Small machine builders, laboratories and workshops need a ready-made ball screw linear slide module: a table that a motor moves along a straight line, to position a tool, camera or workpiece. They buy it from dealers by stroke length, bolt it to their own frame and wire it to a driver they already have. It must work lying flat or standing on either end.

It runs one shift a day indoors, in clean, dry air at 5 to 40 °C. It often rides on another axis, so weight and length count. Dealers repair it with hand tools, and want wearing parts from ordinary catalogues. The user supplies guarding, switches, driver and power.

| Need | Target or limit |
|---|---|
| Stroke | 200 mm |
| Load, centred on the table | 100 kg flat, 20 kg upright |
| Speed, with either load | 100 mm/s |
| Return to a position | within 0.05 mm |
| Length x width x height, with motor | 420 x 90 x 85 mm at most |
| Mass | 3.5 kg at most |
| Motor mounting | NEMA 23; also NEMA 17 (24 mm shaft) for light work |
| Supply | 24 V, two-phase stepper driver, 2.8 A a phase |
| Load fixing | four M5 threads, 30 x 60 mm |
| Frame and switch fixing | nuts for 20-series profile, slot 6 |
| Regreasing | without taking it apart |
| Volume | 1,000 a year |
| Works cost | 220 dollars, for a dealer's price near 450 |

## Design

## What the loads ask

Upright is the hard case for the drive. The load weighs 196 N and the carriage about 4 N. Ramping at 0.5 m/s² adds 10 N, and I allow 45 N for seals and grease: 255 N in all. Flat, 100 kg asks 50 N to accelerate plus drag, about 100 N, but puts 981 N on the guides.

## Turning a stepper into 255 N

I assume that a stepper with 1.1 N m of holding torque keeps a third of it at 1,200 rpm and half at 600 rpm.

| Drive | Torque for 255 N | Motor gives | Result |
|---|---|---|---|
| Ball screw, 5 mm lead | 0.23 N m | 0.37 N m at 1,200 rpm | chosen; 0.025 mm per full step |
| Ball screw, 10 mm lead | 0.45 N m | 0.55 N m at 600 rpm | thin margin; one step is 0.05 mm, the whole tolerance |
| Plain screw, 5 mm lead, 35% efficient | 0.58 N m | 0.37 N m | fails |
| Belt, 40 mm a turn | 1.6 N m | 1.1 N m at rest | fails |

Working for the first line: 255 N x 5 mm / (2π x 0.9) = 0.23 N m. The chosen drive gives 415 N at 100 mm/s. Stalled, it pushes 1.1 x 2π x 0.9 / 0.005 = 1,244 N, so that sizes everything that carries thrust.

## Motor in line, nut inside the table

A motor beside the 80 mm base would make the stage about 136 mm wide, over the 90 mm limit. In line, the whole stage is 378 mm long over the motor's socket, so it stays in line.

Two 12 mm miniature rails, 44 mm apart, each carry one short block. A second block on each rail would lengthen the stage to about 413 mm, which fits only without a brake, and would resist tipping far better. But blocks are among the dearest bought parts, so the cost aim decides for one.

The nut lies inside the 48 mm carriage, so no flange adds length. Its 48 mm flange is ground to 26 mm over two flats to fit a carriage 33 mm high. The inner block screws stand under the nut. Their button heads, 1.65 mm high, clear it; 3 mm cap heads would hit it.

Between the bearing plate and the end plate there are 251.5 mm. Less the carriage, that leaves 203.5 mm of travel.

## Holding the screw by one end

The bearing plate takes all the thrust. A deep-groove bearing of 10 x 22 x 6 mm may carry only about 320 N by my estimate, less than the 415 N that the drive can give at full speed. Two angular-contact bearings of that size, good for 1.4 kN each, stand back to back on a 2 mm rib. A lock nut at 0.2 N m preloads them with about 100 N. So light a push needs rings that slide, so the journal is ordered at 9.99 mm.

Stalled thrust acts 25.8 mm above the plate's foot: 32 N m. The foot reaches 6.5 mm beyond its two M5 screws, so each sees 32 / 0.0065 / 2 = 2.5 kN. Tightened to about 4 kN, they keep the plate from tipping.

At the far end a deep-groove bearing slides in its bore. The screw grows 251.5 mm x 11.5e-6 x 20 K = 0.06 mm when 20 K warmer. That plate has 0.2 mm of play each way on its dowels, so it is set to the screw before it is tightened.

## A coupling that doesn't push sideways

Motor and screw each have their own bearings. I expect up to about 0.3 mm between their axes at worst, still to be measured. A rigid sleeve would make the bearings fight. A small jaw coupling accepts about 0.1 mm. An Oldham coupling, two clamp hubs with a sliding acetal disc between them, has 0.4 mm of room and pushes sideways only by friction.

Each tenon bears on two flanks of 3.1 x 1.5 mm, 5.7 mm from the axis. Stalled, that is 1.1 / (2 x 0.0057) = 96 N, or 21 MPa; acetal yields near 65 MPa. The tenons' play, at most 0.06 mm each, costs 2 x 0.06 / 7.25 = 17 mrad, or 0.013 mm of travel.

## A base that is light but can be tapped

A solid 300 x 80 x 20 mm bar weighs 1.3 kg. The hollow extrusion weighs about 0.57 kg. With the solid bar the stage would reach 3.6 kg and miss its limit. Eight T-slots take the users' nuts. Under the rails' screws the metal stays solid: 6 mm remains below the milled seats for the M3 threads. The seats' inner shoulders line up the rails.

## Made pieces at 1,000 a year

Casting or moulding tools would not pay back on these pieces. An extrusion die does, at 300 m a year.

| Piece | Material | Process | What it asks of the shape |
|---|---|---|---|
| Base | 6063-T6, uncoated | extruded, sawn, milled, drilled | one section throughout; seats and pad cut from above |
| Motor, bearing and end plates | 6061-T6, black anodised | milled from plate | bores and holes square to the faces |
| Carriage | 6061-T6, black anodised | milled on six sides | rounded pocket corners |
| Two coupling hubs | 6061-T6, blue anodised | turned, then milled | round body; tenon and slit added |
| Coupling disc | black acetal | turned, then slotted | one open slot in each face |
| Bearing spacer | steel 11SMnPb30, blackened | turned, faces ground | a plain ring |

Bought: the rolled C7 screw with its nut (7.6 kN), rails and blocks (2.84 kN), bearings, lock nut, circlip, dowels, screws, nipple, sliding nuts and motor.

## Wiring

Nothing electric rides on the carriage. Four short leads inside the motor reach a latching socket under its rear cap, open to the rear. Two M3 holes in the carriage's side take a switch flag, and four nuts wait in the side slot below it.

## Building and servicing it

1. Press in the dowels, load the sliding nuts, and screw down the rails.
2. Slide on the blocks and fit the carriage.
3. Press the two bearings into their plate and screw it on from below.
4. Pass the screw and nut in from the far end. Fit spacer and lock nut.
5. Run the carriage to the bearing plate and drive the nut's screws from the open far end. Fit the nipple.
6. Add the far bearing, circlip and end plate. Tighten that plate with the carriage beside it, where the nut holds the screw parallel to the rails.
7. Fit the screw's hub, disc, motor hub, motor plate and motor. Set 1 mm between the hubs and clamp the motor's hub last.

To change the disc, take off the motor and the motor hub's clamp screw. Hub and disc then come out through the plate's 22.1 mm bore.

## Check against the brief

| Target | Verdict |
|---|---|
| 200 mm stroke | met, 1.75 mm spare at each end |
| 100 kg flat, 100 mm/s | met by calculation when centred: 491 N a block, rated 2.84 kN; drive 100 N of 415 N. Ramping at 50 N, the load's centre must stay within about 160 mm of the table |
| 20 kg upright, 100 mm/s | drive: met by calculation with either end up, 255 N of 415 N, if the motor keeps a third of its torque at 1,200 rpm, which its maker's curve at 24 V must show before release; guides: met only while the load's centre is within about 30 mm of the table, so missed for taller loads; holding the load without power: missed, as that takes the brake |
| Return within 0.05 mm | not shown, and to be tested: the nut's own play adds to the coupling's 0.013 mm, so its order must limit it. A screw 20 K warmer also shifts the table by 225 mm x 11.5e-6 x 20 K = 0.05 mm at the far end, the whole tolerance, and finding the zero switch again cures only the shift at the switch, so the manual must ask for a warm-up before positions are set or used |
| 420 x 90 x 85 mm | met without the brake: 378 x 80 x 76 mm; with it, to be checked once a brake and bumpers that add 42 mm or less together are chosen |
| 3.5 kg | met by estimate without the brake, 2.9 kg; with it about 3.4 kg, and the long blocks, the bumpers and the longer base add a little, so to be weighed |
| NEMA 23 and 17 | met at the plate; a NEMA 17 motor needs a hub bored for its shaft |
| 24 V, 2.8 A driver | met for the motor; the brake needs its own 24 V feed, which must go off whenever the driver's does |
| Four M5, 30 x 60 mm | met |
| 20-series nuts | met with nuts that turn in through the slot's mouth, since the plates close its ends |
| Regreasing | met: the nut through a side hole, the blocks by needle from the far face |
| Hand tools, catalogue wearing parts | partly missed: rails, blocks, bearings and motor are catalogue parts, but the screw with its ground nut and the coupling disc are made to order. The thrust bearings must be pressed in, so we sell the bearing plate as a spare with its bearings already in it. The coupling must become a catalogue Oldham type with spare discs, chosen for 1.1 N m, 0.3 mm between the axes and the motor plate's 22.1 mm bore. Question to the buyer: may the screw with its nut, and the bearing plate with its bearings, come from us as spare parts? |
| One shift a day, 5 to 40 °C | to be tested |
| 1,000 a year | not shown: the processes suit about four stages a working day, but the machine time for a set has to be worked out |
| 220 dollars | not costed; served by single blocks, a rolled screw, an open frame and no casting tools. Bought parts, brake included, must be quoted and the machining priced before release |

Weak spots, of which I accept all but the first three:

- The blocks take about 9 N m of pitch in use, by estimate. Flat, 100 kg may sit only 9 mm off centre along the screw. Upright, the load's centre must stay within about 30 mm of the table. Each rail must get the long version of its block, about 45 mm, which by catalogue bears some 36 N m of pitch against 14: that allows about 100 mm upright, and a 20 kg steel cube needs 68 mm. Its screws stand 20 mm apart along the rail, not 15, and would run into the nut's flange and the table's M5 threads, so rails and carriage have to be laid out anew, the carriage at most 3.5 mm longer; a drawing must still show that it all fits.
- There is no brake, so an upright load runs down when power is lost. The screw's far end must get a spring-closed brake that only current opens, holding well over 200 N x 5 mm / 2π = 0.16 N m with either motor. Together with the bumpers it may add 42 mm, and about 0.5 kg, and its price counts against the 220 dollars.
- The plates are hard stops without bumpers. A full-speed crash can dent the thrust bearings and the disc. Both ends of the travel must get rubber bumpers; the longer carriage leaves them no room, so the base must grow by their length.
- Only 1.4 mm of metal covers the nut's bore, so loads should bear on the table's sides.
- The motor plate stands 15 mm above the table and limits overhang that way.
- Screw and rails are uncovered.

The model below still has short blocks, no brake, no bumpers and a coupling of our own. I won't release it until all four are changed.

design.py (build123d, millimetres) builds the pieces and their assembly, and ends with product, the parts list, where each made piece names the folder of its shop programs. Its other words: bodies: what moves as one, the first standing still; joins: how the copies of a body hold; joints: a tree, each at 0 in the pose drawn; couples: gears, screws, belts and cables; cables: drawn only; order: each copy with the way it comes from, and how far; show: about six seconds of the product at work; carries: the load of its use; yearly: how many are made in a year; spec: the ratings, loads, sizes and flows of such a product; drives: what moves each axis; tools: tool points with their payload; unit: two parts of one bought reducer or screw. Part 1 of 2:

FILE: design.py
"""Ball screw linear slide module: 200 mm stroke, 16 x 5 screw, two 12 mm rails, NEMA 23 stepper."""

import math

from build123d import *


# Layout: x runs along the screw from the base's motor end, z = 0 lies under the base
WIDTH = 80
AXIS_Z = 45.5
STROKE = 200
CORNER_R = 1
EDGE_BREAK = 0.5
LEAD_IN = 0.3
DRILL_ANGLE = 140

# Metric screws by thread diameter
PITCH = {3: 0.5, 4: 0.7, 5: 0.8, 6: 1, 10: 1}
CLEARANCE = {3: 3.4, 4: 4.5, 5: 5.5}
CAP_HEAD = {3: 5.5, 4: 7, 5: 8.5}  # ISO 4762
CAP_KEY = {3: 2.5, 4: 3, 5: 4}
CAP_KEY_DEPTH = {3: 1.6, 4: 2.2, 5: 2.7}
BUTTON_HEAD = {3: (5.7, 1.65), 5: (9.5, 2.75)}  # ISO 7380: across, high
BUTTON_DOME = {3: (0.25, 2.6, 3), 5: (0.4, 3.8, 5.25)}  # rim, flat top, radius
BUTTON_KEY = {3: 2, 5: 3}

# Base: a 20 x 80 extrusion with 20-series slots (slot 6) and solid lands between the upper ones
BASE_L = 300
BASE_H = 20
BASE_R = 1.5
CELL = 20
CELL_YS = [k * CELL for k in (-1.5, -0.5, 0.5, 1.5)]
SLOT_MOUTH = 6.2
SLOT_LIP = 1.6
SLOT_INSIDE = 10.6
SLOT_FLOOR = 5.4
CORE = 7.8  # square round each screw port
VOID_NECK = 5.8
LAND = 7
GROOVE_DEPTH = 5  # the two outer grooves on top have no undercut, so the rails stand on solid metal
SECTION_R = 0.4
SEAT_DEPTH = 1  # milled seat; its shoulder lines up the rail
SEAT_W = 16
SEAT_R = 5
PAD_DEPTH, PAD_MARGIN = 0.3, 0.5  # milled pad under the bearing plate, cut with the rail seats
PAD_Z = BASE_H - PAD_DEPTH

# Sliding nuts for the user's switches, parked at the far end of the near side slot
SLOT_NUTS, SLOT_NUT_L, SLOT_NUT_THREAD = 4, 10, 4
SLOT_NUT_W, SLOT_NUT_T, SLOT_NUT_BEVEL = 10, 3.5, 1.5
SLOT_NUT_NECK, SLOT_NUT_RIB = 5.8, 1

# End screws, alike at both ends of the base, and dowels
END_SCREW, END_SCREW_L = 5, 16
END_TAP_DEPTH = 14
END_SINK_D, END_SINK = 10, 5.5
DOWEL_D, DOWEL_L = 3, 8  # ISO 2338
DOWEL_TIGHT, DOWEL_SLIP = 0.02, 0.02  # press fit in the base, slip fit in the motor plate and the bearing plate
DOWEL_PLAY = 0.4  # in the end plate, which is set to the screw before it is screwed tight
DOWEL_OUT = 4  # how far a dowel stands out of the base
DOWEL_SPARE = 1.5  # hole beyond the dowel's end
DOWEL_Z = 16  # in the base's ends
DOWEL_Y = 36.5  # in the pad, through the base's upper corners
FOOT_RELIEF = 0.3  # the outer plates end above the base's underside, so that only the base is bolted down

# Motor plate: NEMA 23 face, with a NEMA 17 face sunk into it
PLATE_T = 10
MOTOR_PLATE_H = 76
NEMA23_PITCH, NEMA23_PILOT = 47.14, 38.1
PILOT_PLAY, PILOT_DEPTH = 0.1, 2.5  # the seat centres the motor
NEMA17_PITCH, NEMA17_PILOT = 31, 22.1
NEMA17_SIDE, NEMA17_DEPTH, NEMA17_R = 42.5, 0.5, 3.5
NEMA17_SCREW, NEMA17_SINK_D, NEMA17_SINK = 3, 6, 3.5
MOTOR_SCREW, MOTOR_SCREW_L = 4, 14

# Bearing plate and end plate
SUPPORT_X = 34.5
SUPPORT_T = 14
PLATE_TOP = 59  # of both
RIB_BORE = 19  # the rib between the two bearings touches their outer rings only
SUPPORT_SCREW, SUPPORT_SCREW_L, SUPPORT_TAP_DEPTH = 5, 16, 12
SUPPORT_SINK_D, SUPPORT_SINK = 11, 13.5  # from the base's underside: the heads bear on the solid lands

# Bearings, all 10 x 22 x 6: a deep-groove 6900 floats in the end plate, and two angular-contact 7900 stand back to back on
# the bearing plate's rib. Each of these may carry 1.4 kN of thrust, more than the stalled motor gives
BEARING_BORE, BEARING_D, BEARING_W = 10, 22, 6
BEARING_INNER_D = 13.8
RING_WALL, SHIELD_SINK, SHIELD_GAP = 2.1, 0.3, 0.1
NARROW_WALL = 1.3  # the front half of an angular-contact outer ring; its shoulder is on the back half
THRUST_BALLS, THRUST_BALL_D, THRUST_CIRCLE_R, RACE_R, SHIELD_T = 11, 3.175, 8, 1.6, 0.6
FIXED_SEAT = BEARING_D - 0.01  # M7, a light press fit
FLOATING_SEAT = BEARING_D + 0.02  # G7, the outer ring slides
SPACER_D, SPACER_BORE, SPACER_L, SPACER_EDGE = 13.5, 10.1, 2, 0.2  # keeps the lock nut off the outer ring
LOCK_NUT_AF, LOCK_NUT_H, LOCK_NUT_CHAMFER = 16, 6, 1.5  # M10 x 1; nothing lies between the inner rings, so 0.2 N m on it preloads the pair with 100 N
SET_SCREW, SET_SCREW_L, SET_KEY, SET_TIP_D, SET_TIP_L, SET_ANGLE = 3, 3, 1.5, 2, 0.5, 30  # locks that nut
CIRCLIP_GROOVE_D, CIRCLIP_GROOVE_W, CIRCLIP_T = 9.6, 1.1, 1  # DIN 471 10 x 1
CIRCLIP_D, CIRCLIP_GAP, CIRCLIP_LUG_D, CIRCLIP_LUG_AT, CIRCLIP_HOLE = 13.2, 2.4, 3.5, (5.8, 2.7), 1.5

# Ball screw 16 x 5, right hand, rolled, C7
SCREW_D = 16
LEAD = 5
BALL_D, BALL_CIRCLE_R, TRACK_R = 3.175, 8.3, 1.68
TRACK_START = 1  # where the groove first crosses the underside of the screw
SHOULDER_X = SUPPORT_X + SUPPORT_T
THREAD_L = BASE_L - SHOULDER_X
SHOULDER_CHAMFER = 1.4
JOURNAL_L, JOURNAL_THREAD_L = 22, 7.5
JOURNAL_D = BEARING_BORE - 0.01  # h6 on this size: the inner rings slide on it, so that the lock nut's push reaches the balls
DRIVE_D, DRIVE_L = 8, 11  # it ends 1 short of a NEMA 17 motor's 24 mm shaft
TAIL_L = 9

# Ball nut 16 x 5 to DIN 69051 (SFU1605) with three ball loops. Its supplier grinds two flats on the flange, parallel to the
# oil hole, so that it lies inside the carriage; four of the six bolt holes remain
NUT_D, NUT_L, NUT_BORE, NUT_EDGE = 28, 42, 17, 1
NUT_FLANGE_D, NUT_FLANGE_T, NUT_FLATS = 48, 10, 26
NUT_BARREL_L = NUT_L - NUT_FLANGE_T
NUT_BOLT_CIRCLE, NUT_HOLE_ANGLE = 38, 22.5  # the holes lie 45 degrees apart, with the oil hole between two of them
NUT_SCREW, NUT_SCREW_L = 5, 25
OIL_THREAD, OIL_DEPTH, OIL_WAY = 6, 6.5, 3
NIPPLE_L, NIPPLE_BORE, NIPPLE_FUNNEL, NIPPLE_SLOT = 6, 1.5, 4, 0.8
NUT_TURNS, LOOPS, LOOP_BALLS, LOOP_MID = 8, 3, 16, 17.5
LOOP_STEP = LEAD * (1 + 1 / LOOPS)
CROSSOVER_R = 9.7  # ball centres as they pass over the crest
INSERT_D, INSERT_SINK = 11, 0.2
WIPER_D, WIPER_BORE, WIPER_W = 22, 16.2, 3

# Miniature rail 12 with its standard block
RAIL_Y = 22
RAIL_X = 52
RAIL_GAP = 1  # to the end plate, which seats on the base alone
RAIL_L = BASE_L - RAIL_X - RAIL_GAP
RAIL_Z = BASE_H - SEAT_DEPTH
SEAT_X = RAIL_X - SEAT_R  # the seat runs out under the bearing plate
RAIL_W, RAIL_H, RAIL_EDGE = 12, 8, 0.4
RAIL_PITCH, RAIL_FIRST, RAIL_HOLES = 25, 5, 10
RAIL_HOLE, RAIL_SINK_D, RAIL_SINK = 3.5, 6, 4.5
RAIL_SCREW, RAIL_SCREW_L = 3, 8
BLOCK_L, BLOCK_STEEL_L, BLOCK_W, BLOCK_TOP, BLOCK_GAP = 34.7, 21.7, 27, 13, 3
BLOCK_HOLES_X, BLOCK_HOLES_Y, BLOCK_TAP_DEPTH = 15, 20, 3.5
BLOCK_SCREW, BLOCK_SCREW_L = 3, 5  # button heads, which pass under the nut
BLOCK_PLAY, SEAL_PLAY, CAP_INSET, SEAL_T = 0.3, 0.1, 0.3, 1.5
BLOCK_OIL_D, BLOCK_OIL_Z = 1.5, 10.5  # oil hole in each end
BLOCK_CAP_L = (BLOCK_L - BLOCK_STEEL_L) / 2 - SEAL_T
GUIDE_BALL_D, GUIDE_TRACK_R, GUIDE_BALLS = 2.38, 1.25, 22
GUIDE_TRACK_Y, GUIDE_TRACK_Z, GUIDE_TURN_R = 6.3, 5.6, 2.1

# Carriage
CARRIAGE_X = 145
CARRIAGE_L, CARRIAGE_H = 48, 33
CARRIAGE_Z = 28
CARRIAGE_AXIS = AXIS_Z - CARRIAGE_Z
BLOCK_SINK_D = 6
BLOCK_SCREW_GRIP = 2
PAYLOAD_X, PAYLOAD_Y, PAYLOAD_SCREW, PAYLOAD_DEPTH = 30, 60, 5, 10
POCKET_W, POCKET_R, POCKET_WALL = 27.5, 3.5, 3
RUN_OUT = 5  # the pockets run out through the far face, where a needle reaches the blocks' oil holes
POCKET_L, POCKET_X = CARRIAGE_L - POCKET_WALL + RUN_OUT, (POCKET_WALL + RUN_OUT) / 2
POCKET_PLAY = 0.02  # the near pocket's inner wall locates its guide block, the far block floats until screwed
POCKET_YS = (BLOCK_W / 2 + POCKET_PLAY - POCKET_W / 2 - RAIL_Y, RAIL_Y)
POCKET_DEPTH = RAIL_Z + BLOCK_TOP - CARRIAGE_Z
NUT_SEAT = NUT_D + 0.2  # the nut centres itself on the screw before it is screwed tight
NUT_SPARE = 0.5  # seat beyond the nut's end
SCREW_PASSAGE = 26
RECESS_W, RECESS_DEPTH, RECESS_R = 49, 13, 4.5  # in the far face, for the nut's flange and screw heads
RECESS_PLAY = 0.25  # its roof clocks the flange, so that the bolt holes line up
RECESS_TOP = CARRIAGE_AXIS + NUT_FLATS / 2 + RECESS_PLAY
RECESS_X = CARRIAGE_L / 2 - RECESS_DEPTH
NUT_SEAT_DEPTH = RECESS_DEPTH + NUT_BARREL_L + NUT_SPARE
NUT_RELIEF_D, NUT_RELIEF, NUT_TAP_DEPTH = 6.5, 6, 16.5  # opened past the first row of counterbores; the threads lie between the rows
GREASE_HOLE, GREASE_X = 9, RECESS_X + NUT_FLANGE_T / 2  # in the rear side, for the gun's nozzle; one payload hole ends in it
FLAG_PITCH, FLAG_Z, FLAG_SCREW, FLAG_DEPTH = 25, 17, 3, 4.5  # for a limit switch flag

# Oldham coupling: two clamp hubs, and an acetal disc that slides on their crossed tenons
COUPLING_X = 0.5
COUPLING_D, COUPLING_L = 20, 25
COUPLING_BORE = DRIVE_D + 0.01  # H7
COUPLING_TURN = 50
SLIT = 1
CLAMP_SCREW, CLAMP_SCREW_L = 3, 8
CLAMP_OFFSET, CLAMP_PITCH = 6.5, 13
CLAMP_SINK_D, CLAMP_SEAT = 6, 3
COUPLING_GAP = 1  # between the hubs, set with a feeler gauge
COUPLING_HUB_L = (COUPLING_L - COUPLING_GAP) / 2
DISC_D, DISC_T = 17.2, 5
DISC_SLOT_W, DISC_SLOT_DEPTH = 3, 2.3  # one slot in each face, at right angles
DISC_SHIFT, DISC_FLOAT = 0.4, 0.2  # its room in each hub, for the shafts' offset and for their tilt and growth
DISC_BORE = DRIVE_D + 2 * DISC_SHIFT
RIM_BORE, RIM_DEPTH = DISC_D + 2 * DISC_SHIFT, (DISC_T - COUPLING_GAP) / 2 + DISC_FLOAT
TENON_L, TENON_ANGLE = 14.8, 45  # it stands clear of the rim and of the slit
TENON_PLAY = 0.04  # a sliding fit, held between 0.02 and 0.06
TENON_W = DISC_SLOT_W - TENON_PLAY

# NEMA 23 stepper motor
HOLDING_TORQUE = 1.1  # N m
EFFICIENCY = 0.9  # of the ball screw
MOTOR_SIDE = 56.4
FLANGE_T, FLANGE_R, FLANGE_HOLE = 4.5, 4, 5.1
FRONT_CAP_L, STACK_L, REAR_CAP_L = 10.5, 31.5, 11
MOTOR_L = FRONT_CAP_L + STACK_L + REAR_CAP_L
SCOOP_R, SCOOP_LIP_R = 5, 1.5
SEAMS, SEAM_PITCH, SEAM_W = 15, 2, 0.2  # lines of the laminations on the stack's flats
PILOT_H = 1.6
SHAFT_L, SHAFT_FLAT, SHAFT_FLAT_L, SHAFT_HOLE = 21, 0.5, 15, 9
STACK_MID = -FRONT_CAP_L - STACK_L / 2

# Inside the motor
YOKE_D, STATOR_BORE, SHOE_D = 48.6, 31.4, 35.4
POLES, POLE_W, POLE_GAP = 8, 6, 1.6
COIL_T, COIL_R0, COIL_R1 = 3.5, 18, 22.3
ROTOR_D, ROTOR_TEETH, TOOTH_GAP, TOOTH_DEPTH = 31, 50, 1, 0.8
MAGNET_D, MAGNET_T, ROTOR_COLLAR_D = 28, 2, 11
MOTOR_BEARING_W, MOTOR_BEARING_INNER_D = 7, 12.5  # bearing 608
HUB_D, CAP_FLOOR, BEARING_FLOOR = 26, 2.5, 1.5
MOTOR_BEARING_ZS = (-BEARING_FLOOR - MOTOR_BEARING_W, BEARING_FLOOR - MOTOR_L)
TIE_SCREW, TIE_SCREW_L, TIE_SINK_D, TIE_SINK = 3, 45, 6, 3.2
TIE_NEAR, TIE_FAR = 13.5, 24
BOARD_T, BOARD_BORE, BOARD_D = 1.6, 30, 47
BOARD_Z = -FRONT_CAP_L - STACK_L - COIL_T - BOARD_T

# Motor socket, JST VH 4-way, under the rear cap and open to the rear, and the four leads to it
WIRE_D, WIRE_PITCH, WIRE_PAD_R, WIRE_HOLE = 1.5, 3.96, 20, 1.6
WIRE_Z = BOARD_Z - WIRE_D / 2
WIRE_YS = [k * WIRE_PITCH for k in (-1.5, -0.5, 0.5, 1.5)]
SOCKET_W, SOCKET_H, SOCKET_L, SOCKET_WALL, SOCKET_DEPTH = 19, 10, 13, 1.4, 8
SOCKET_OUT, SOCKET_KEY = 5, 1.2  # it stands out behind the motor, so that a finger reaches the plug's latch from above
SOCKET_X, SOCKET_Z = (MOTOR_SIDE + SOCKET_H) / 2, -MOTOR_L - SOCKET_OUT
CATCH_W, CATCH_L, CATCH_H = 5, 2.5, 1
TONGUE_W, TONGUE_T, TONGUE_L = 16, 4, 3.5
PIN_W, PIN_L, PIN_SINK = 1.14, 10, 1

UP = (Align.CENTER, Align.CENTER, Align.MIN)
DOWN = (Align.CENTER, Align.CENTER, Align.MAX)
SIDES = (-1, 1)
GUIDE_LOOP_YS = [side * (GUIDE_TRACK_Y + GUIDE_TURN_R) for side in SIDES]
RAIL_HOLE_XS = [RAIL_FIRST + k * RAIL_PITCH for k in range(RAIL_HOLES)]
SUPPORT_MID = SUPPORT_X + SUPPORT_T / 2
LOCK_NUT_X = SUPPORT_X - SPACER_L - LOCK_NUT_H
NUT_X = CARRIAGE_X + RECESS_X - NUT_BARREL_L
TRAVEL_START = (SHOULDER_X + BASE_L - STROKE) / 2 - CARRIAGE_X  # the stroke lies midway between the plates


def square(side, centre=0):
    """Corners (y, z) of a hole square about the height centre."""
    return [(a * side / 2, centre + b * side / 2) for a in SIDES for b in SIDES]


END_HOLES = [(y, BASE_H / 2) for y in CELL_YS]
END_DOWELS = [(side * CELL, DOWEL_Z) for side in SIDES]
SUPPORT_DOWELS = [(SUPPORT_MID, side * DOWEL_Y) for side in SIDES]
SUPPORT_HOLES = [(SUPPORT_MID, side * CELL) for side in SIDES]
BLOCK_HOLES = [(a * BLOCK_HOLES_X / 2, side * RAIL_Y + b * BLOCK_HOLES_Y / 2) for side in SIDES for b in SIDES for a in SIDES]
PAYLOAD_HOLES = [(a * PAYLOAD_X / 2, b * PAYLOAD_Y / 2) for a in SIDES for b in SIDES]
NUT_HOLES = [(a * NUT_BOLT_CIRCLE / 2 * math.cos(math.radians(NUT_HOLE_ANGLE)), b * NUT_BOLT_CIRCLE / 2 * math.sin(math.radians(NUT_HOLE_ANGLE))) for a in SIDES for b in SIDES]
CLAMP_Z = (COUPLING_L - CLAMP_PITCH) / 2


def facing(way, x, points):
    """Places at the points (y, z) of a face across the stage that looks along way, 1 or -1."""
    return [Location((x, y, z), (0, way * 90, 0)) for y, z in points]


def underside(z, points):
    return [Location((x, y, z), (180, 0, 0)) for x, y in points]


def point_length(d):
    return d / 2 / math.tan(math.radians(DRILL_ANGLE / 2))


def lead_in(d, size=LEAD_IN):
    Cone(d / 2, d / 2 + size, size, align=DOWN, mode=Mode.SUBTRACT)


def bore(d, depth, chamfer_size=LEAD_IN):
    """A flat-bottomed or through hole with a lead-in."""
    Cylinder(d / 2, depth, align=DOWN, mode=Mode.SUBTRACT)
    if chamfer_size:
        lead_in(d, chamfer_size)


def drilled(d, depth):
    """A blind hole that ends in the drill's point."""
    bore(d, depth)
    with Locations((0, 0, -depth)):
        Cone(0, d / 2, point_length(d), align=DOWN, mode=Mode.SUBTRACT)


def tap_drill_depth(d, depth):
    return depth + 3 * PITCH[d]


def tapped(d, depth):
    drilled(d - PITCH[d], tap_drill_depth(d, depth))
    bore(d, depth)


def plate_blank(bottom, top, thickness):
    """A plate across the stage, from x = 0 to its thickness."""
    with BuildPart() as blank:
        with BuildSketch(Plane.YZ):
            with Locations((0, bottom)):
                RectangleRounded(WIDTH, top - bottom, CORNER_R, align=(Align.CENTER, Align.MIN))
        extrude(amount=thickness)
        ends = blank.faces().sort_by(Axis.X)
        chamfer(ends[0].edges() + ends[-1].edges(), EDGE_BREAK)
    return blank.part


def end_fixing(way, outer_x):
    """Four counterbored screw holes from outside."""
    with Locations(*facing(way, outer_x, END_HOLES)):
        bore(CLEARANCE[END_SCREW], PLATE_T, 0)
        bore(END_SINK_D, END_SINK)


def slot_outline():
    """A T-slot about its screw port, opening toward +y."""
    face, slope_top = CELL / 2, (CORE + SLOT_INSIDE - SLOT_FLOOR) / 2
    half = [(SLOT_MOUTH / 2, face + 1), (SLOT_MOUTH / 2, face - SLOT_LIP), (SLOT_INSIDE / 2, face - SLOT_LIP), (SLOT_INSIDE / 2, slope_top), (SLOT_FLOOR / 2, CORE / 2)]
    return [(-u, v) for u, v in half] + half[::-1]


def void_outline():
    """The hollow between two screw ports, about its middle; a land forms its roof."""
    side, floor, roof = (CELL - CORE) / 2, BASE_H / 2 - SLOT_LIP, BASE_H / 2 - LAND
    knee = SLOT_FLOOR / 2 + side - VOID_NECK / 2
    half = [(VOID_NECK / 2, -floor), (VOID_NECK / 2, -knee), (side, -SLOT_FLOOR / 2), (side, roof)]
    return half + [(-u, v) for u, v in half[::-1]]


def base_section():
    """The extrusion's section, in (y, z)."""
    with BuildSketch() as section:
        Rectangle(WIDTH, BASE_H, align=(Align.CENTER, Align.MIN))
        with Locations(*END_HOLES[1:-1], *[Location(port, 180) for port in END_HOLES], Location(END_HOLES[0], 90), Location(END_HOLES[-1], -90)):
            Polygon(*slot_outline(), align=None, mode=Mode.SUBTRACT)
        with Locations((CELL_YS[0], BASE_H), (CELL_YS[-1], BASE_H)):
            Rectangle(SLOT_MOUTH, 2 * GROOVE_DEPTH, mode=Mode.SUBTRACT)
        with Locations(*[(y, BASE_H / 2) for y in (-CELL, 0, CELL)]):
            Polygon(*void_outline(), align=None, mode=Mode.SUBTRACT)
        corners = section.vertices().sort_by_distance((0, BASE_H / 2))
        fillet(corners[:-4], SECTION_R)
        fillet(section.vertices().sort_by_distance((0, BASE_H / 2))[-4:], BASE_R)
        with Locations(*END_HOLES):
            Circle((END_SCREW - PITCH[END_SCREW]) / 2, mode=Mode.SUBTRACT)
    return section.sketch


def make_base():
    with BuildPart() as base:
        extrude(Plane.YZ * base_section(), amount=BASE_L, dir=(1, 0, 0))
        with BuildSketch(Plane.XY.offset(RAIL_Z)):  # rail seats
            with Locations(*[(SEAT_X, side * (RAIL_Y + (SEAT_W - RAIL_W) / 2)) for side in SIDES]):
                RectangleRounded(BASE_L, SEAT_W, SEAT_R, align=(Align.MIN, Align.CENTER))
        extrude(amount=SEAT_DEPTH, mode=Mode.SUBTRACT)
        with Locations((SUPPORT_MID, 0, PAD_Z)):  # the bearing plate's pad
            Box(SUPPORT_T + 2 * PAD_MARGIN, WIDTH, PAD_DEPTH, align=UP, mode=Mode.SUBTRACT)
        with Locations(*[(RAIL_X + x, side * RAIL_Y, RAIL_Z) for x in RAIL_HOLE_XS for side in SIDES]):
            bore(RAIL_SCREW, LAND)
        with Locations(*facing(-1, 0, END_HOLES), *facing(1, BASE_L, END_HOLES)):
            bore(END_SCREW, END_TAP_DEPTH)
        with Locations(*facing(-1, 0, END_DOWELS), *facing(1, BASE_L, END_DOWELS)):
            drilled(DOWEL_D - DOWEL_TIGHT, DOWEL_L - DOWEL_OUT + DOWEL_SPARE)
        with Locations(*underside(0, SUPPORT_HOLES)):
            bore(CLEARANCE[SUPPORT_SCREW], BASE_H, 0)
            bore(SUPPORT_SINK_D, SUPPORT_SINK, 0)
        with Locations(*[(x, y, PAD_Z) for x, y in SUPPORT_DOWELS]):
            bore(DOWEL_D - DOWEL_TIGHT, LAND)
    return base.part


def make_motor_plate():
    """The motor's face lies on x = 0."""
    centre = [(0, AXIS_Z)]
    with BuildPart() as plate:
        add(plate_blank(FOOT_RELIEF, MOTOR_PLATE_H, PLATE_T))
        with BuildSketch(Plane.YZ):
            with Locations(*centre):
                RectangleRounded(NEMA17_SIDE, NEMA17_SIDE, NEMA17_R)
        extrude(amount=NEMA17_DEPTH, mode=Mode.SUBTRACT)
        with Locations(*facing(-1, NEMA17_DEPTH, centre)):
            bore(NEMA23_PILOT + PILOT_PLAY, PILOT_DEPTH - NEMA17_DEPTH)
        with Locations(*facing(1, PLATE_T, centre)):
            bore(NEMA17_PILOT, PLATE_T)
        with Locations(*facing(-1, 0, square(NEMA23_PITCH, AXIS_Z))):
            bore(MOTOR_SCREW, PLATE_T)
        with Locations(*facing(1, PLATE_T, square(NEMA17_PITCH, AXIS_Z))):
            bore(CLEARANCE[NEMA17_SCREW], PLATE_T, 0)
            bore(NEMA17_SINK_D, NEMA17_SINK)
        end_fixing(-1, 0)
        with Locations(*facing(1, PLATE_T, END_DOWELS)):
            drilled(DOWEL_D + DOWEL_SLIP, DOWEL_OUT + DOWEL_SPARE)
    return plate.part


def make_bearing_plate():
    """It stands on z = 0, the base's pad; two dowels square it to the rails."""
    centre = [(0, AXIS_Z - PAD_Z)]
    with BuildPart() as plate:
        add(plate_blank(0, PLATE_TOP - PAD_Z, SUPPORT_T))
        with Locations(*facing(-1, 0, centre), *facing(1, SUPPORT_T, centre)):
            bore(FIXED_SEAT, BEARING_W)
            bore(RIB_BORE, SUPPORT_T, 0)
        with Locations(*underside(0, [(x - SUPPORT_X, y) for x, y in SUPPORT_HOLES])):
            tapped(SUPPORT_SCREW, SUPPORT_TAP_DEPTH)
        with Locations(*underside(0, [(x - SUPPORT_X, y) for x, y in SUPPORT_DOWELS])):
            drilled(DOWEL_D + DOWEL_SLIP, DOWEL_OUT + DOWEL_SPARE)
    return plate.part


def make_end_plate():
    """The face toward the base lies on x = 0; its bearing centres it on the screw, and two dowels keep it upright."""
    centre = [(0, AXIS_Z)]
    with BuildPart() as plate:
        add(plate_blank(FOOT_RELIEF, PLATE_TOP, PLATE_T))
        with Locations(*facing(-1, 0, centre), *facing(1, PLATE_T, centre)):
            bore(FLOATING_SEAT, PLATE_T)
        end_fixing(1, PLATE_T)
        with Locations(*facing(-1, 0, END_DOWELS)):
            drilled(DOWEL_D + DOWEL_PLAY, DOWEL_OUT + DOWEL_SPARE)
    return plate.part


def make_carriage():
    """The middle of its underside is the origin."""
    centre = [(0, CARRIAGE_AXIS)]
    nut_holes = [(y, CARRIAGE_AXIS + z) for y, z in NUT_HOLES]
    with BuildPart() as carriage:
        with BuildSketch():
            RectangleRounded(CARRIAGE_L, WIDTH, CORNER_R)
        extrude(amount=CARRIAGE_H)
        ends = carriage.faces().sort_by(Axis.Z)
        chamfer(ends[0].edges() + ends[-1].edges(), EDGE_BREAK)
        with BuildSketch():  # pockets for the guide blocks
            with Locations(*[(POCKET_X, y) for y in POCKET_YS]):
                RectangleRounded(POCKET_L, POCKET_W, POCKET_R)
        extrude(amount=POCKET_DEPTH, mode=Mode.SUBTRACT)
        with Locations(*[(x, y, CARRIAGE_H) for x, y in BLOCK_HOLES]):
            bore(CLEARANCE[BLOCK_SCREW], CARRIAGE_H, 0)
            bore(BLOCK_SINK_D, CARRIAGE_H - POCKET_DEPTH - BLOCK_SCREW_GRIP)
        with Locations(*[(x, y, CARRIAGE_H) for x, y in PAYLOAD_HOLES]):
            tapped(PAYLOAD_SCREW, PAYLOAD_DEPTH)
        with Locations(*facing(1, CARRIAGE_L / 2, centre)):
            bore(NUT_SEAT, NUT_SEAT_DEPTH)
        with Locations(*facing(-1, -CARRIAGE_L / 2, centre)):
            bore(SCREW_PASSAGE, CARRIAGE_L - NUT_SEAT_DEPTH)
        with BuildSketch(Plane.YZ.offset(RECESS_X)):  # recess for the nut's flange, open below
            with Locations((0, RECESS_TOP)):
                RectangleRounded(RECESS_W, RECESS_TOP + RUN_OUT, RECESS_R, align=(Align.CENTER, Align.MAX))
        extrude(amount=RECESS_DEPTH, mode=Mode.SUBTRACT)
        with Locations(*facing(1, RECESS_X, nut_holes)):
            drilled(NUT_RELIEF_D, NUT_RELIEF)
            tapped(NUT_SCREW, NUT_TAP_DEPTH)
        with Locations(Location((GREASE_X, WIDTH / 2, CARRIAGE_AXIS), (-90, 0, 0))):
            bore(GREASE_HOLE, (WIDTH - NUT_FLANGE_D) / 2)
        with Locations(*[Location((side * FLAG_PITCH / 2, -WIDTH / 2, FLAG_Z), (90, 0, 0)) for side in SIDES]):
            tapped(FLAG_SCREW, FLAG_DEPTH)
    return carriage.part


def clamp_place(x, side):
    """A place on a hub's clamp screw axis; the head lies toward -x."""
    return Location((x, side * CLAMP_OFFSET, CLAMP_Z), (0, -90, 0))


def coupling_hub(side):
    """Its outer end lies on z = 0 and its slit on that side of y, 1 or -1; the rim round its tenon shrouds the disc."""
    with BuildPart() as hub:
        Cylinder(COUPLING_D / 2, COUPLING_HUB_L, align=UP)
        chamfer(hub.edges().filter_by(GeomType.CIRCLE).sort_by(Axis.Z)[0], EDGE_BREAK)
        with Locations((0, 0, COUPLING_HUB_L)):
            bore(RIM_BORE, RIM_DEPTH, 0)
        with BuildSketch(Plane.XY.offset(COUPLING_HUB_L - RIM_DEPTH)):  # tenon
            Circle(TENON_L / 2)
            Rectangle(RIM_BORE, TENON_W, rotation=TENON_ANGLE, mode=Mode.INTERSECT)
        extrude(amount=RIM_DEPTH)
        chamfer(hub.faces().sort_by_distance((0, 0, COUPLING_HUB_L))[0].edges(), LEAD_IN)
        with Locations(*underside(0, [(0, 0)])):
            bore(COUPLING_BORE, COUPLING_HUB_L)
        with Locations(clamp_place(-COUPLING_D / 2, side)):
            bore(CLAMP_SINK_D, COUPLING_D / 2 - CLAMP_SEAT, 0)
            bore(CLEARANCE[CLAMP_SCREW], COUPLING_D / 2, 0)
            bore(CLAMP_SCREW, COUPLING_D, 0)
        with Locations((0, side * COUPLING_D / 2)):
            Box(SLIT, COUPLING_D, COUPLING_HUB_L, align=UP, mode=Mode.SUBTRACT)
    return hub.part


def make_coupling():
    """The hub on the ball screw. The two hubs are of opposite hands, so that their clamp screws stand side by side."""
    return coupling_hub(-1)


def make_coupling_motor_hub():
    return coupling_hub(1)


def make_coupling_disc():
    """Alike from both faces; it runs dry on the tenons."""
    with BuildPart() as disc:
        Cylinder(DISC_D / 2, DISC_T, align=UP)
        Hole(DISC_BORE / 2)
        Box(COUPLING_D, DISC_SLOT_W, DISC_SLOT_DEPTH, align=UP, mode=Mode.SUBTRACT)
        with Locations((0, 0, DISC_T)):
            Box(DISC_SLOT_W, COUPLING_D, DISC_SLOT_DEPTH, align=DOWN, mode=Mode.SUBTRACT)
    return disc.part


def make_spacer():
    with BuildPart() as spacer:
        Cylinder(SPACER_D / 2, SPACER_L, align=UP)
        Hole(SPACER_BORE / 2)
        chamfer(spacer.faces().sort_by(Axis.Z)[-1].edges(), SPACER_EDGE)  # the end that goes on first
    return spacer.part


# Bought: ball screw and nut. Both run along z; the screw's shoulder and the end of the nut's barrel lie on z = 0.
def track_turn():
    """One turn of the ball track, rising from +x at z = 0."""
    with BuildPart() as turn:
        with BuildLine():
            Helix(LEAD, LEAD, BALL_CIRCLE_R)
        with BuildSketch(Plane.XZ):
            with Locations((BALL_CIRCLE_R, 0)):
                Circle(TRACK_R)
        sweep(is_frenet=True)
    return turn.part


def make_ball_screw():
    with BuildPart() as screw:
        Cylinder(SCREW_D / 2, THREAD_L, align=UP, rotation=(0, 0, 90))
        chamfer(screw.edges().filter_by(GeomType.CIRCLE), SHOULDER_CHAMFER)
        with Locations(*[(0, 0, TRACK_START + k * LEAD) for k in range(-1, math.ceil(THREAD_L / LEAD))]):
            add(track_turn(), mode=Mode.SUBTRACT)
        Cylinder(JOURNAL_D / 2, JOURNAL_L, align=DOWN)
        with Locations((0, 0, -JOURNAL_L)):  # the lock nut's thread
            Cylinder(BEARING_BORE / 2, JOURNAL_THREAD_L, align=UP)
        Cylinder(DRIVE_D / 2, JOURNAL_L + DRIVE_L, align=DOWN)
        with Locations((0, 0, THREAD_L)):
            Cylinder(BEARING_BORE / 2, TAIL_L, align=UP)
        rims = screw.edges().filter_by(GeomType.CIRCLE).group_by(Axis.Z)
        chamfer(rims[0] + rims[-1] + [rims[1].sort_by(SortBy.RADIUS)[-1]], EDGE_BREAK)
        with BuildSketch(Plane.XY.offset(THREAD_L + BEARING_W)):
            Circle(BEARING_BORE)
            Circle(CIRCLIP_GROOVE_D / 2, mode=Mode.SUBTRACT)
        extrude(amount=CIRCLIP_GROOVE_W, mode=Mode.SUBTRACT)
    return screw.part


def on_track(z):
    """The place at z in the nut whose +x points at the screw's groove."""
    return Location((0, 0, z), (0, 0, 360 * (NUT_X + z - SHOULDER_X - TRACK_START) / LEAD))


LOOP_PLACES = [on_track(LOOP_MID + (k - (LOOPS - 1) / 2) * LOOP_STEP) for k in range(LOOPS)]
OIL_PLACE = Location((0, NUT_FLANGE_D / 2, NUT_L - NUT_FLANGE_T / 2), (-90, 0, 0))


def loop_centres():
    """Ball centres of one loop: in the groove about +x, and two of them crossing the crest at -x."""
    turns = [(k + 0.5) / LOOP_BALLS - 0.5 for k in range(LOOP_BALLS)]
    places = [(BALL_CIRCLE_R, t, LEAD * t) for t in turns]
    for k, side in ((0, -1), (-1, 1)):
        places[k] = (CROSSOVER_R, turns[k], LEAD * (turns[k] - side / 3))
    return [(r * math.cos(2 * math.pi * t), r * math.sin(2 * math.pi * t), z) for r, t, z in places]


def insert_window():
    with BuildPart() as window:
        with Locations(Location((0, 0, 0), (0, -90, 0))):
            Cylinder(INSERT_D / 2, NUT_D, align=UP)
    return window.part


def make_ball_nut():
    with BuildPart() as nut:
        Cylinder(NUT_D / 2, NUT_BARREL_L, align=UP)
        chamfer(nut.edges().filter_by(GeomType.CIRCLE).sort_by(Axis.Z)[0], NUT_EDGE)
        with BuildSketch(Plane.XY.offset(NUT_BARREL_L)):
            Circle(NUT_FLANGE_D / 2)
            Rectangle(NUT_FLATS, NUT_FLANGE_D + 1, mode=Mode.INTERSECT)
            with Locations(*[(-z, y) for y, z in NUT_HOLES]):
                Circle(CLEARANCE[NUT_SCREW] / 2, mode=Mode.SUBTRACT)
        extrude(amount=NUT_FLANGE_T)
        Hole(NUT_BORE / 2)
        with Locations((0, 0, NUT_L), *underside(0, [(0, 0)])):
            bore(WIPER_D, WIPER_W, 0)
        with Locations(*[on_track(NUT_L / 2 + (k - NUT_TURNS / 2) * LEAD) for k in range(NUT_TURNS)]):
            add(track_turn(), mode=Mode.SUBTRACT)
        with Locations(*LOOP_PLACES):
            add(insert_window(), mode=Mode.SUBTRACT)
        with Locations(OIL_PLACE):
            bore(OIL_THREAD, OIL_DEPTH, 0)
            bore(OIL_WAY, NUT_FLANGE_D / 2, 0)
    return nut.part


def make_grease_nipple():
    """A flush nipple with a funnel for a pointed nozzle; it seats on the floor of the nut's oil hole, z = 0."""
    with BuildPart() as nipple:
        Cylinder(OIL_THREAD / 2, NIPPLE_L, align=UP)
        chamfer(nipple.edges().filter_by(GeomType.CIRCLE), EDGE_BREAK)
        with Locations((0, 0, NIPPLE_L)):
            CounterSinkHole(NIPPLE_BORE / 2, NIPPLE_FUNNEL / 2, counter_sink_angle=90)
            Box(OIL_THREAD + 1, NIPPLE_SLOT, NIPPLE_SLOT, align=DOWN, mode=Mode.SUBTRACT)
    return nipple.part


def return_insert():
    """A plug in the nut's wall whose S-shaped channel lifts the balls over one crest."""
    centres = loop_centres()
    with BuildPart() as insert:
        Cylinder(NUT_D / 2 - INSERT_SINK, 2 * INSERT_D)
        Hole(NUT_BORE / 2)
        add(insert_window(), mode=Mode.INTERSECT)
        with BuildLine() as channel:
            Spline(*centres[-4:], *centres[:4])
        with BuildSketch(Plane(channel.line @ 0, z_dir=channel.line % 0)):
            Circle(TRACK_R)
        sweep(mode=Mode.SUBTRACT)
    return insert.part


def make_return_inserts():
    with BuildPart() as inserts:
        with Locations(*LOOP_PLACES):
            add(return_insert())
    return inserts.part


def make_nut_balls():
    with BuildPart() as balls:
        with Locations(*LOOP_PLACES):
            with Locations(*loop_centres()):
                Sphere(BALL_D / 2)
    return balls.part


def make_nut_wipers():
    with BuildPart() as wipers:
        with Locations((0, 0, 0), (0, 0, NUT_L - WIPER_W)):
            Cylinder(WIPER_D / 2, WIPER_W, align=UP)
        Hole(WIPER_BORE / 2)
    return wipers.part


# Bought: miniature rail and block. They run along x, with the rail's underside on z = 0.
def make_rail():
    with BuildPart() as rail:
        with BuildSketch(Plane.YZ) as section:
            Rectangle(RAIL_W, RAIL_H, align=(Align.CENTER, Align.MIN))
            chamfer(section.vertices(), RAIL_EDGE)
            with Locations(*[(side * GUIDE_TRACK_Y, GUIDE_TRACK_Z) for side in SIDES]):
                Circle(GUIDE_TRACK_R, mode=Mode.SUBTRACT)
        extrude(amount=RAIL_L)
        with Locations(*[(x, 0, RAIL_H) for x in RAIL_HOLE_XS]):
            CounterBoreHole(RAIL_HOLE / 2, RAIL_SINK_D / 2, RAIL_SINK)
    return rail.part


def block_section(inset, play):
    """The saddle over the rail."""
    with BuildSketch(Plane.YZ) as saddle:
        with Locations((0, BLOCK_GAP)):
            RectangleRounded(BLOCK_W - 2 * inset, BLOCK_TOP - BLOCK_GAP - inset, RAIL_EDGE, align=(Align.CENTER, Align.MIN))
        Rectangle(RAIL_W + 2 * play, RAIL_H + play, align=(Align.CENTER, Align.MIN), mode=Mode.SUBTRACT)
    return saddle.sketch


def block_oil_hole():
    with Locations(*facing(1, BLOCK_L / 2, [(0, BLOCK_OIL_Z)])):
        bore(BLOCK_OIL_D, SEAL_T + BLOCK_CAP_L, 0)


def make_guide_block():
    with BuildPart() as block:
        extrude(block_section(0, BLOCK_PLAY), amount=BLOCK_STEEL_L / 2, both=True)
        with BuildSketch(Plane.YZ):  # loaded tracks and return passages
            with Locations(*[(side * (GUIDE_TRACK_Y + out), GUIDE_TRACK_Z) for side in SIDES for out in (0, 2 * GUIDE_TURN_R)]):
                Circle(GUIDE_TRACK_R)
        extrude(amount=BLOCK_STEEL_L / 2, both=True, mode=Mode.SUBTRACT)
        with Locations((0, 0, BLOCK_TOP)):
            with GridLocations(BLOCK_HOLES_X, BLOCK_HOLES_Y, 2, 2):
                bore(BLOCK_SCREW, BLOCK_TAP_DEPTH, 0)
    return block.part


def make_return_caps():
    with BuildPart() as caps:
        extrude(Pos(BLOCK_STEEL_L / 2, 0, 0) * block_section(CAP_INSET, BLOCK_PLAY), amount=BLOCK_CAP_L, dir=(1, 0, 0))
        with Locations(*[(BLOCK_STEEL_L / 2, y, GUIDE_TRACK_Z) for y in GUIDE_LOOP_YS]):
            Torus(GUIDE_TURN_R, GUIDE_TRACK_R, rotation=(0, 0, 180), mode=Mode.SUBTRACT)
        block_oil_hole()
        mirror(about=Plane.YZ)
    return caps.part


def make_end_seals():
    with BuildPart() as seals:
        extrude(Pos(BLOCK_L / 2, 0, 0) * block_section(CAP_INSET, SEAL_PLAY), amount=SEAL_T, dir=(-1, 0, 0))
        block_oil_hole()
        mirror(about=Plane.YZ)
    return seals.part


def make_guide_balls():
    """A closed loop of balls on each side of the rail."""
    with BuildSketch() as loop:
        SlotCenterToCenter(BLOCK_STEEL_L, 2 * GUIDE_TURN_R)
    with BuildPart() as balls:
        with Locations(*[(0, y, GUIDE_TRACK_Z) for y in GUIDE_LOOP_YS]):
            with Locations(*[loop.wire() @ (k / GUIDE_BALLS) for k in range(GUIDE_BALLS)]):
                Sphere(GUIDE_BALL_D / 2)
    return balls.part


# Bought: stepper motor. Its flange's face lies on z = 0, the shaft points to +z and the socket lies at +x.
TIE_HOLES = [(TIE_NEAR, TIE_FAR), (-TIE_FAR, TIE_NEAR), (-TIE_NEAR, -TIE_FAR), (TIE_FAR, -TIE_NEAR)]


def motor_outline():
    """The square frame, its corners scooped out for the flange screws."""
    scoop = NEMA23_PITCH / 2 - SCOOP_R
    with BuildSketch() as outline:
        Rectangle(MOTOR_SIDE, 2 * scoop)
        Rectangle(2 * scoop, MOTOR_SIDE)
        fillet(outline.vertices().group_by(lambda v: round(math.hypot(v.X, v.Y)))[0], SCOOP_R)
        fillet(outline.vertices().group_by(lambda v: round(math.hypot(v.X, v.Y)))[-1], SCOOP_LIP_R)
    return outline.sketch


def cap_hollow(z, depth):
    """Room for the coil ends round a cap's bearing hub."""
    with BuildSketch(Plane.XY.offset(z)) as room:
        Circle(YOKE_D / 2)
        Circle(HUB_D / 2, mode=Mode.SUBTRACT)
    extrude(room.sketch, amount=depth, mode=Mode.SUBTRACT)


def make_motor_front_cap():
    with BuildPart() as cap:
        with BuildSketch():
            RectangleRounded(MOTOR_SIDE, MOTOR_SIDE, FLANGE_R)
        extrude(amount=-FLANGE_T)
        extrude(motor_outline(), amount=-FRONT_CAP_L)
        Cylinder(NEMA23_PILOT / 2, PILOT_H, align=UP)
        chamfer(cap.edges().group_by(Axis.Z)[-1], LEAD_IN)
        with Locations(*square(NEMA23_PITCH)):
            Hole(FLANGE_HOLE / 2)
        Hole(SHAFT_HOLE / 2)
        cap_hollow(-FRONT_CAP_L, FRONT_CAP_L - FLANGE_T)
        with Locations((0, 0, MOTOR_BEARING_ZS[0] + MOTOR_BEARING_W)):
            bore(BEARING_D, FRONT_CAP_L, 0)
        with Locations(*[(x, y, -CAP_FLOOR) for x, y in TIE_HOLES]):
            bore(TIE_SCREW, FRONT_CAP_L, 0)
    return cap.part


def make_motor_stator():
    with BuildPart() as stator:
        with BuildSketch(Plane.XY.offset(-FRONT_CAP_L)):
            add(motor_outline())
            Circle(YOKE_D / 2, mode=Mode.SUBTRACT)
            Circle(SHOE_D / 2)
            with PolarLocations(YOKE_D / 4, POLES):
                Rectangle(YOKE_D / 2 + 1, POLE_W)
            with PolarLocations(STATOR_BORE / 2, POLES, 180 / POLES):
                Rectangle(POLE_W, POLE_GAP, mode=Mode.SUBTRACT)
            Circle(STATOR_BORE / 2, mode=Mode.SUBTRACT)
            with Locations(*TIE_HOLES):
                Circle(CLEARANCE[TIE_SCREW] / 2, mode=Mode.SUBTRACT)
        extrude(amount=-STACK_L)
        with Locations(*[(0, 0, STACK_MID + (k - (SEAMS - 1) / 2) * SEAM_PITCH) for k in range(SEAMS)]):
            with PolarLocations(MOTOR_SIDE / 2, 4):
                Box(SEAM_W, MOTOR_SIDE, SEAM_W, mode=Mode.SUBTRACT)
    return stator.part


def make_motor_windings():
    """A coil on each pole."""
    with BuildPart() as windings:
        with BuildSketch(*[Plane.YZ.rotated((0, 0, 360 * k / POLES)).offset(COIL_R0) for k in range(POLES)]):
            with Locations((0, STACK_MID)):
                RectangleRounded(POLE_W + 2 * COIL_T, STACK_L + 2 * COIL_T, COIL_T)
                Rectangle(POLE_W, STACK_L, mode=Mode.SUBTRACT)
        extrude(amount=COIL_R1 - COIL_R0)
    return windings.part


def make_motor_rotor():
    """Two toothed cups, half a tooth apart, on either side of a disc magnet."""
    front, rear = MOTOR_BEARING_ZS
    with BuildPart() as rotor:
        with Locations((0, 0, SHAFT_L)):
            Cylinder(DRIVE_D / 2, SHAFT_L - rear, align=DOWN)
            chamfer(rotor.edges().filter_by(GeomType.CIRCLE), EDGE_BREAK)
        with Locations((0, SHAFT_FLAT - DRIVE_D / 2, SHAFT_L)):
            Box(DRIVE_D, DRIVE_D, SHAFT_FLAT_L, align=(Align.CENTER, Align.MAX, Align.MAX), mode=Mode.SUBTRACT)
        with Locations((0, 0, front)):
            Cylinder(ROTOR_COLLAR_D / 2, front - rear - MOTOR_BEARING_W, align=DOWN)
        with Locations((0, 0, STACK_MID)):
            Cylinder(MAGNET_D / 2, MAGNET_T)
        for side in SIDES:
            with BuildSketch(Plane.XY.offset(STACK_MID + side * MAGNET_T / 2)):
                Circle(ROTOR_D / 2)
                with PolarLocations(ROTOR_D / 2, ROTOR_TEETH, side * 90 / ROTOR_TEETH):
                    Rectangle(2 * TOOTH_DEPTH, TOOTH_GAP, mode=Mode.SUBTRACT)
            extrude(amount=side * (STACK_L - MAGNET_T) / 2)
    return rotor.part


def tongue_outline():
    """The socket's tongue, which holds it in a window of the rear cap."""
    with BuildSketch(Plane.YZ.offset(MOTOR_SIDE / 2)) as outline:
        with Locations((0, WIRE_Z)):
            RectangleRounded(TONGUE_W, TONGUE_T, CORNER_R)
    return outline.sketch

def make_motor_rear_cap():
    with BuildPart() as cap:
        extrude(Pos(0, 0, -MOTOR_L) * motor_outline(), amount=REAR_CAP_L)
        chamfer(cap.edges().group_by(Axis.Z)[0], EDGE_BREAK)
        cap_hollow(CAP_FLOOR - MOTOR_L, REAR_CAP_L)
        with Locations(*underside(MOTOR_BEARING_ZS[1], [(0, 0)])):
            bore(BEARING_D, REAR_CAP_L, 0)
        Hole(ROTOR_COLLAR_D / 2)
        with Locations(*underside(-MOTOR_L, TIE_HOLES)):
            CounterBoreHole(CLEARANCE[TIE_SCREW] / 2, TIE_SINK_D / 2, TIE_SINK)
        extrude(tongue_outline(), amount=-2 * TONGUE_L, mode=Mode.SUBTRACT)
    return cap.part


def make_motor_board():
    """The connection board on the coil ends: it joins the coils of each phase and takes the leads."""
    with BuildPart() as board:
        with BuildSketch(Plane.XY.offset(BOARD_Z)):
            Circle(BOARD_D / 2)
            Circle(BOARD_BORE / 2, mode=Mode.SUBTRACT)
        extrude(amount=BOARD_T)
    return board.part


def make_socket_pins():
    with BuildPart() as pins:
        with Locations(*[(SOCKET_X, y, SOCKET_Z + PIN_SINK) for y in WIRE_YS]):
            Box(PIN_W, PIN_W, PIN_L, align=UP)
    return pins.part


def make_motor_socket():
    """A rib in one corner keys the driver's plug, and the plug's latch hooks over the catch on top."""
    mouth_h, mouth_w = SOCKET_H - 2 * SOCKET_WALL, SOCKET_W - 2 * SOCKET_WALL
    with BuildPart() as socket:
        with Locations((SOCKET_X, 0, SOCKET_Z)):
            Box(SOCKET_H, SOCKET_W, SOCKET_L, align=UP)
        extrude(tongue_outline(), amount=-TONGUE_L)
        with BuildSketch(Plane.XY.offset(SOCKET_Z)):
            with Locations((SOCKET_X, 0)):
                Rectangle(mouth_h, mouth_w)
            with Locations((SOCKET_X + mouth_h / 2, mouth_w / 2)):
                Rectangle(2 * SOCKET_KEY, 2 * SOCKET_KEY, mode=Mode.SUBTRACT)
        extrude(amount=SOCKET_DEPTH, mode=Mode.SUBTRACT)
        with BuildSketch(Plane.XZ):
            with Locations((MOTOR_SIDE / 2, SOCKET_Z)):
                Polygon((0, 0), (0, CATCH_L), (-CATCH_H, CATCH_L), align=None)
        extrude(amount=CATCH_W / 2, both=True)
        with Locations(*facing(1, SOCKET_X, [(y, WIRE_Z) for y in WIRE_YS])):
            bore(WIRE_HOLE, SOCKET_H / 2 + TONGUE_L, 0)
        add(make_socket_pins(), mode=Mode.SUBTRACT)
    return socket.part


def make_motor_inner_rings():
    with BuildPart() as rings:
        with Locations(*[(0, 0, z) for z in MOTOR_BEARING_ZS]):
            add(make_bearing_inner_ring(DRIVE_D, MOTOR_BEARING_INNER_D, MOTOR_BEARING_W))
    return rings.part


def make_motor_outer_rings():
    with BuildPart() as rings:
        with Locations(*[(0, 0, z) for z in MOTOR_BEARING_ZS]):
            add(make_bearing_outer_ring(MOTOR_BEARING_INNER_D, MOTOR_BEARING_W))
    return rings.part


def make_motor_tie_screws():
    with BuildPart() as screws:
        with Locations(*underside(TIE_SINK - MOTOR_L, TIE_HOLES)):
            add(make_cap_screw(TIE_SCREW, TIE_SCREW_L))
    return screws.part


# Bought: standard parts
def make_bearing_inner_ring(bore_d=BEARING_BORE, outside=BEARING_INNER_D, width=BEARING_W):
    with BuildPart() as ring:
        Cylinder(outside / 2, width, align=UP)
        Hole(bore_d / 2)
    return ring.part


def make_bearing_outer_ring(inner_d=BEARING_INNER_D, width=BEARING_W, front_wall=RING_WALL):
    """With its shields."""
    with BuildPart() as ring:
        Cylinder(BEARING_D / 2, width, align=UP)
        chamfer(ring.edges().filter_by(GeomType.CIRCLE), SHIELD_SINK)
        Hole(inner_d / 2 + SHIELD_GAP)
        with Locations(*underside(0, [(0, 0)])):
            bore(BEARING_D - 2 * RING_WALL, SHIELD_SINK, 0)
        with Locations((0, 0, width)):
            bore(BEARING_D - 2 * front_wall, SHIELD_SINK, 0)
    return ring.part


def raceway():
    with Locations((0, 0, BEARING_W / 2)):
        Torus(THRUST_CIRCLE_R, RACE_R, mode=Mode.SUBTRACT)


def make_thrust_inner_ring():
    with BuildPart() as ring:
        add(make_bearing_inner_ring())
        raceway()
    return ring.part


def make_thrust_outer_ring():
    """Its broad back, which bears on the rib, lies on z = 0."""
    room = BEARING_W - 2 * (SHIELD_SINK + SHIELD_T)
    with BuildPart() as ring:
        add(make_bearing_outer_ring(front_wall=NARROW_WALL))
        with Locations((0, 0, (BEARING_W + room) / 2)):
            bore(BEARING_D - 2 * RING_WALL, room, 0)
            bore(BEARING_D - 2 * NARROW_WALL, room / 2 - SHIELD_T, 0)
        raceway()
    return ring.part


def make_thrust_balls():
    with BuildPart() as balls:
        with Locations((0, 0, BEARING_W / 2)):
            with PolarLocations(THRUST_CIRCLE_R, THRUST_BALLS):
                Sphere(THRUST_BALL_D / 2)
    return balls.part


def make_cap_screw(d, length):
    with BuildPart() as screw:
        Cylinder(CAP_HEAD[d] / 2, d, align=UP)
        Cylinder(d / 2, length, align=DOWN)
        rims = screw.edges().filter_by(GeomType.CIRCLE).sort_by(Axis.Z)
        chamfer([rims[0], rims[-1]], d / 10)
        with BuildSketch(Plane.XY.offset(d)):
            RegularPolygon(CAP_KEY[d] / 2, 6, major_radius=False)
        extrude(amount=-CAP_KEY_DEPTH[d], mode=Mode.SUBTRACT)
    return screw.part


def make_button_screw(d, length):
    (across, high), (rim, top, dome) = BUTTON_HEAD[d], BUTTON_DOME[d]
    with BuildPart() as screw:
        with BuildSketch(Plane.XZ):
            with BuildLine():
                Polyline((top / 2, high), (0, high), (0, 0), (across / 2, 0), (across / 2, rim))
                RadiusArc((top / 2, high), (across / 2, rim), dome)
            make_face()
        revolve(axis=Axis.Z)
        Cylinder(d / 2, length, align=DOWN)
        chamfer(screw.edges().filter_by(GeomType.CIRCLE).sort_by(Axis.Z)[0], d / 10)
        with BuildSketch(Plane.XY.offset(high)):
            RegularPolygon(BUTTON_KEY[d] / 2, 6, major_radius=False)
        extrude(amount=-BUTTON_KEY[d] / 2, mode=Mode.SUBTRACT)
    return screw.part


def make_slot_nut():
    """It slides along x; the shoulders that bear under the slot's lips lie on z = 0."""
    half = [(SLOT_NUT_W / 2 - SLOT_NUT_BEVEL, -SLOT_NUT_T), (SLOT_NUT_W / 2, SLOT_NUT_BEVEL - SLOT_NUT_T), (SLOT_NUT_W / 2, 0), (SLOT_NUT_NECK / 2, 0), (SLOT_NUT_NECK / 2, SLOT_NUT_RIB)]
    with BuildPart() as nut:
        with BuildSketch(Plane.YZ):
            Polygon(*half, *[(-u, v) for u, v in half[::-1]], align=None)
        extrude(amount=SLOT_NUT_L / 2, both=True)
        Hole(SLOT_NUT_THREAD / 2)
    return nut.part


SET_SCREW_PLACE = Location((0, 0, LOCK_NUT_H / 2), (0, 0, SET_ANGLE)) * Location((LOCK_NUT_AF / 2, 0, 0), (0, 90, 0))


def make_lock_nut():
    with BuildPart() as nut:
        Cylinder(LOCK_NUT_AF / 2 + LOCK_NUT_CHAMFER, LOCK_NUT_H, align=UP)
        chamfer(nut.edges().filter_by(GeomType.CIRCLE), LOCK_NUT_CHAMFER)
        with BuildSketch():
            RegularPolygon(LOCK_NUT_AF / 2, 6, major_radius=False)
        extrude(amount=LOCK_NUT_H, mode=Mode.INTERSECT)
        Hole(BEARING_BORE / 2)
        with Locations(SET_SCREW_PLACE):
            bore(SET_SCREW, LOCK_NUT_AF / 2, 0)
    return nut.part


def make_set_screw():
    """Its brass tip presses on the journal's thread."""
    with BuildPart() as screw:
        Cylinder(SET_SCREW / 2, SET_SCREW_L - SET_TIP_L, align=DOWN)
        Cylinder(SET_TIP_D / 2, SET_SCREW_L, align=DOWN)
        with BuildSketch():
            RegularPolygon(SET_KEY / 2, 6, major_radius=False)
        extrude(amount=-SET_KEY, mode=Mode.SUBTRACT)
    return screw.part


def make_circlip():
    with BuildPart() as clip:
        with BuildSketch():
            Circle(CIRCLIP_D / 2)
            with Locations(*[(CIRCLIP_LUG_AT[0], side * CIRCLIP_LUG_AT[1]) for side in SIDES]):
                Circle(CIRCLIP_LUG_D / 2)
                Circle(CIRCLIP_HOLE / 2, mode=Mode.SUBTRACT)
            Circle(CIRCLIP_GROOVE_D / 2, mode=Mode.SUBTRACT)
            Rectangle(CIRCLIP_D, CIRCLIP_GAP, align=(Align.MIN, Align.CENTER), mode=Mode.SUBTRACT)
        extrude(amount=CIRCLIP_T)
    return clip.part


def make_dowel():
    with BuildPart() as dowel:
        Cylinder(DOWEL_D / 2, DOWEL_L, align=UP)
        chamfer(dowel.edges().filter_by(GeomType.CIRCLE), LEAD_IN)
    return dowel.part


def on_axis(x, turn=0):
    """A place on the screw's axis with its z along the stage."""
    return Location((x, 0, AXIS_Z), (turn, 90, 0))


if __name__ == "__main__":
    motor, nut, coupling = on_axis(-PLATE_T), on_axis(NUT_X), on_axis(COUPLING_X, COUPLING_TURN)
    screw_hub = coupling * Location((0, 0, COUPLING_L), (180, 0, 0))
    blocks = [Pos(CARRIAGE_X, side * RAIL_Y, RAIL_Z) for side in SIDES]
    thrust_places = facing(-1, SUPPORT_X + BEARING_W, [(0, AXIS_Z)]) + facing(1, SHOULDER_X - BEARING_W, [(0, AXIS_Z)])
    slot_nut_z = (BASE_H - SLOT_MOUTH + SLOT_NUT_NECK) / 2
    lock_nut = on_axis(LOCK_NUT_X, COUPLING_TURN)
    rail, block, caps, seals, guide_balls = make_rail(), make_guide_block(), make_return_caps(), make_end_seals(), make_guide_balls()
    inner, outer, thrust_balls, slot_nut, dowel = make_thrust_inner_ring(), make_thrust_outer_ring(), make_thrust_balls(), make_slot_nut(), make_dowel()
    rail_screw, end_screw = make_cap_screw(RAIL_SCREW, RAIL_SCREW_L), make_cap_screw(END_SCREW, END_SCREW_L)
    support_screw, motor_screw = make_cap_screw(SUPPORT_SCREW, SUPPORT_SCREW_L), make_cap_screw(MOTOR_SCREW, MOTOR_SCREW_L)
    nut_screw, clamp_screw = make_button_screw(NUT_SCREW, NUT_SCREW_L), make_cap_screw(CLAMP_SCREW, CLAMP_SCREW_L)
    block_screw = make_button_screw(BLOCK_SCREW, BLOCK_SCREW_L)
    end_grip = PLATE_T - END_SINK
    assembly = Compound(children=[
        Location() * make_base(),  # Base-1
        Pos(-PLATE_T, 0, 0) * make_motor_plate(),  # Motor plate-1
        Pos(SUPPORT_X, 0, PAD_Z) * make_bearing_plate(),  # Bearing plate-1
        Pos(BASE_L, 0, 0) * make_end_plate(),  # End plate-1
        *[place * end_screw for place in facing(-1, -end_grip, END_HOLES) + facing(1, BASE_L + end_grip, END_HOLES)],  # End screw
        *[place * dowel for place in facing(1, -DOWEL_OUT, END_DOWELS) + underside(PAD_Z + DOWEL_OUT, SUPPORT_DOWELS) + facing(-1, BASE_L + DOWEL_OUT, END_DOWELS)],  # Dowel
        *[Location((BASE_L - (SLOT_NUTS - k - 0.5) * SLOT_NUT_L, SLOT_LIP - WIDTH / 2, slot_nut_z), (90, 0, 0)) * slot_nut for k in range(SLOT_NUTS)],  # Slot nut
        *[place * support_screw for place in underside(SUPPORT_SINK, SUPPORT_HOLES)],  # Bearing plate screw
        *[Pos(RAIL_X, side * RAIL_Y, RAIL_Z) * rail for side in SIDES],  # Rail
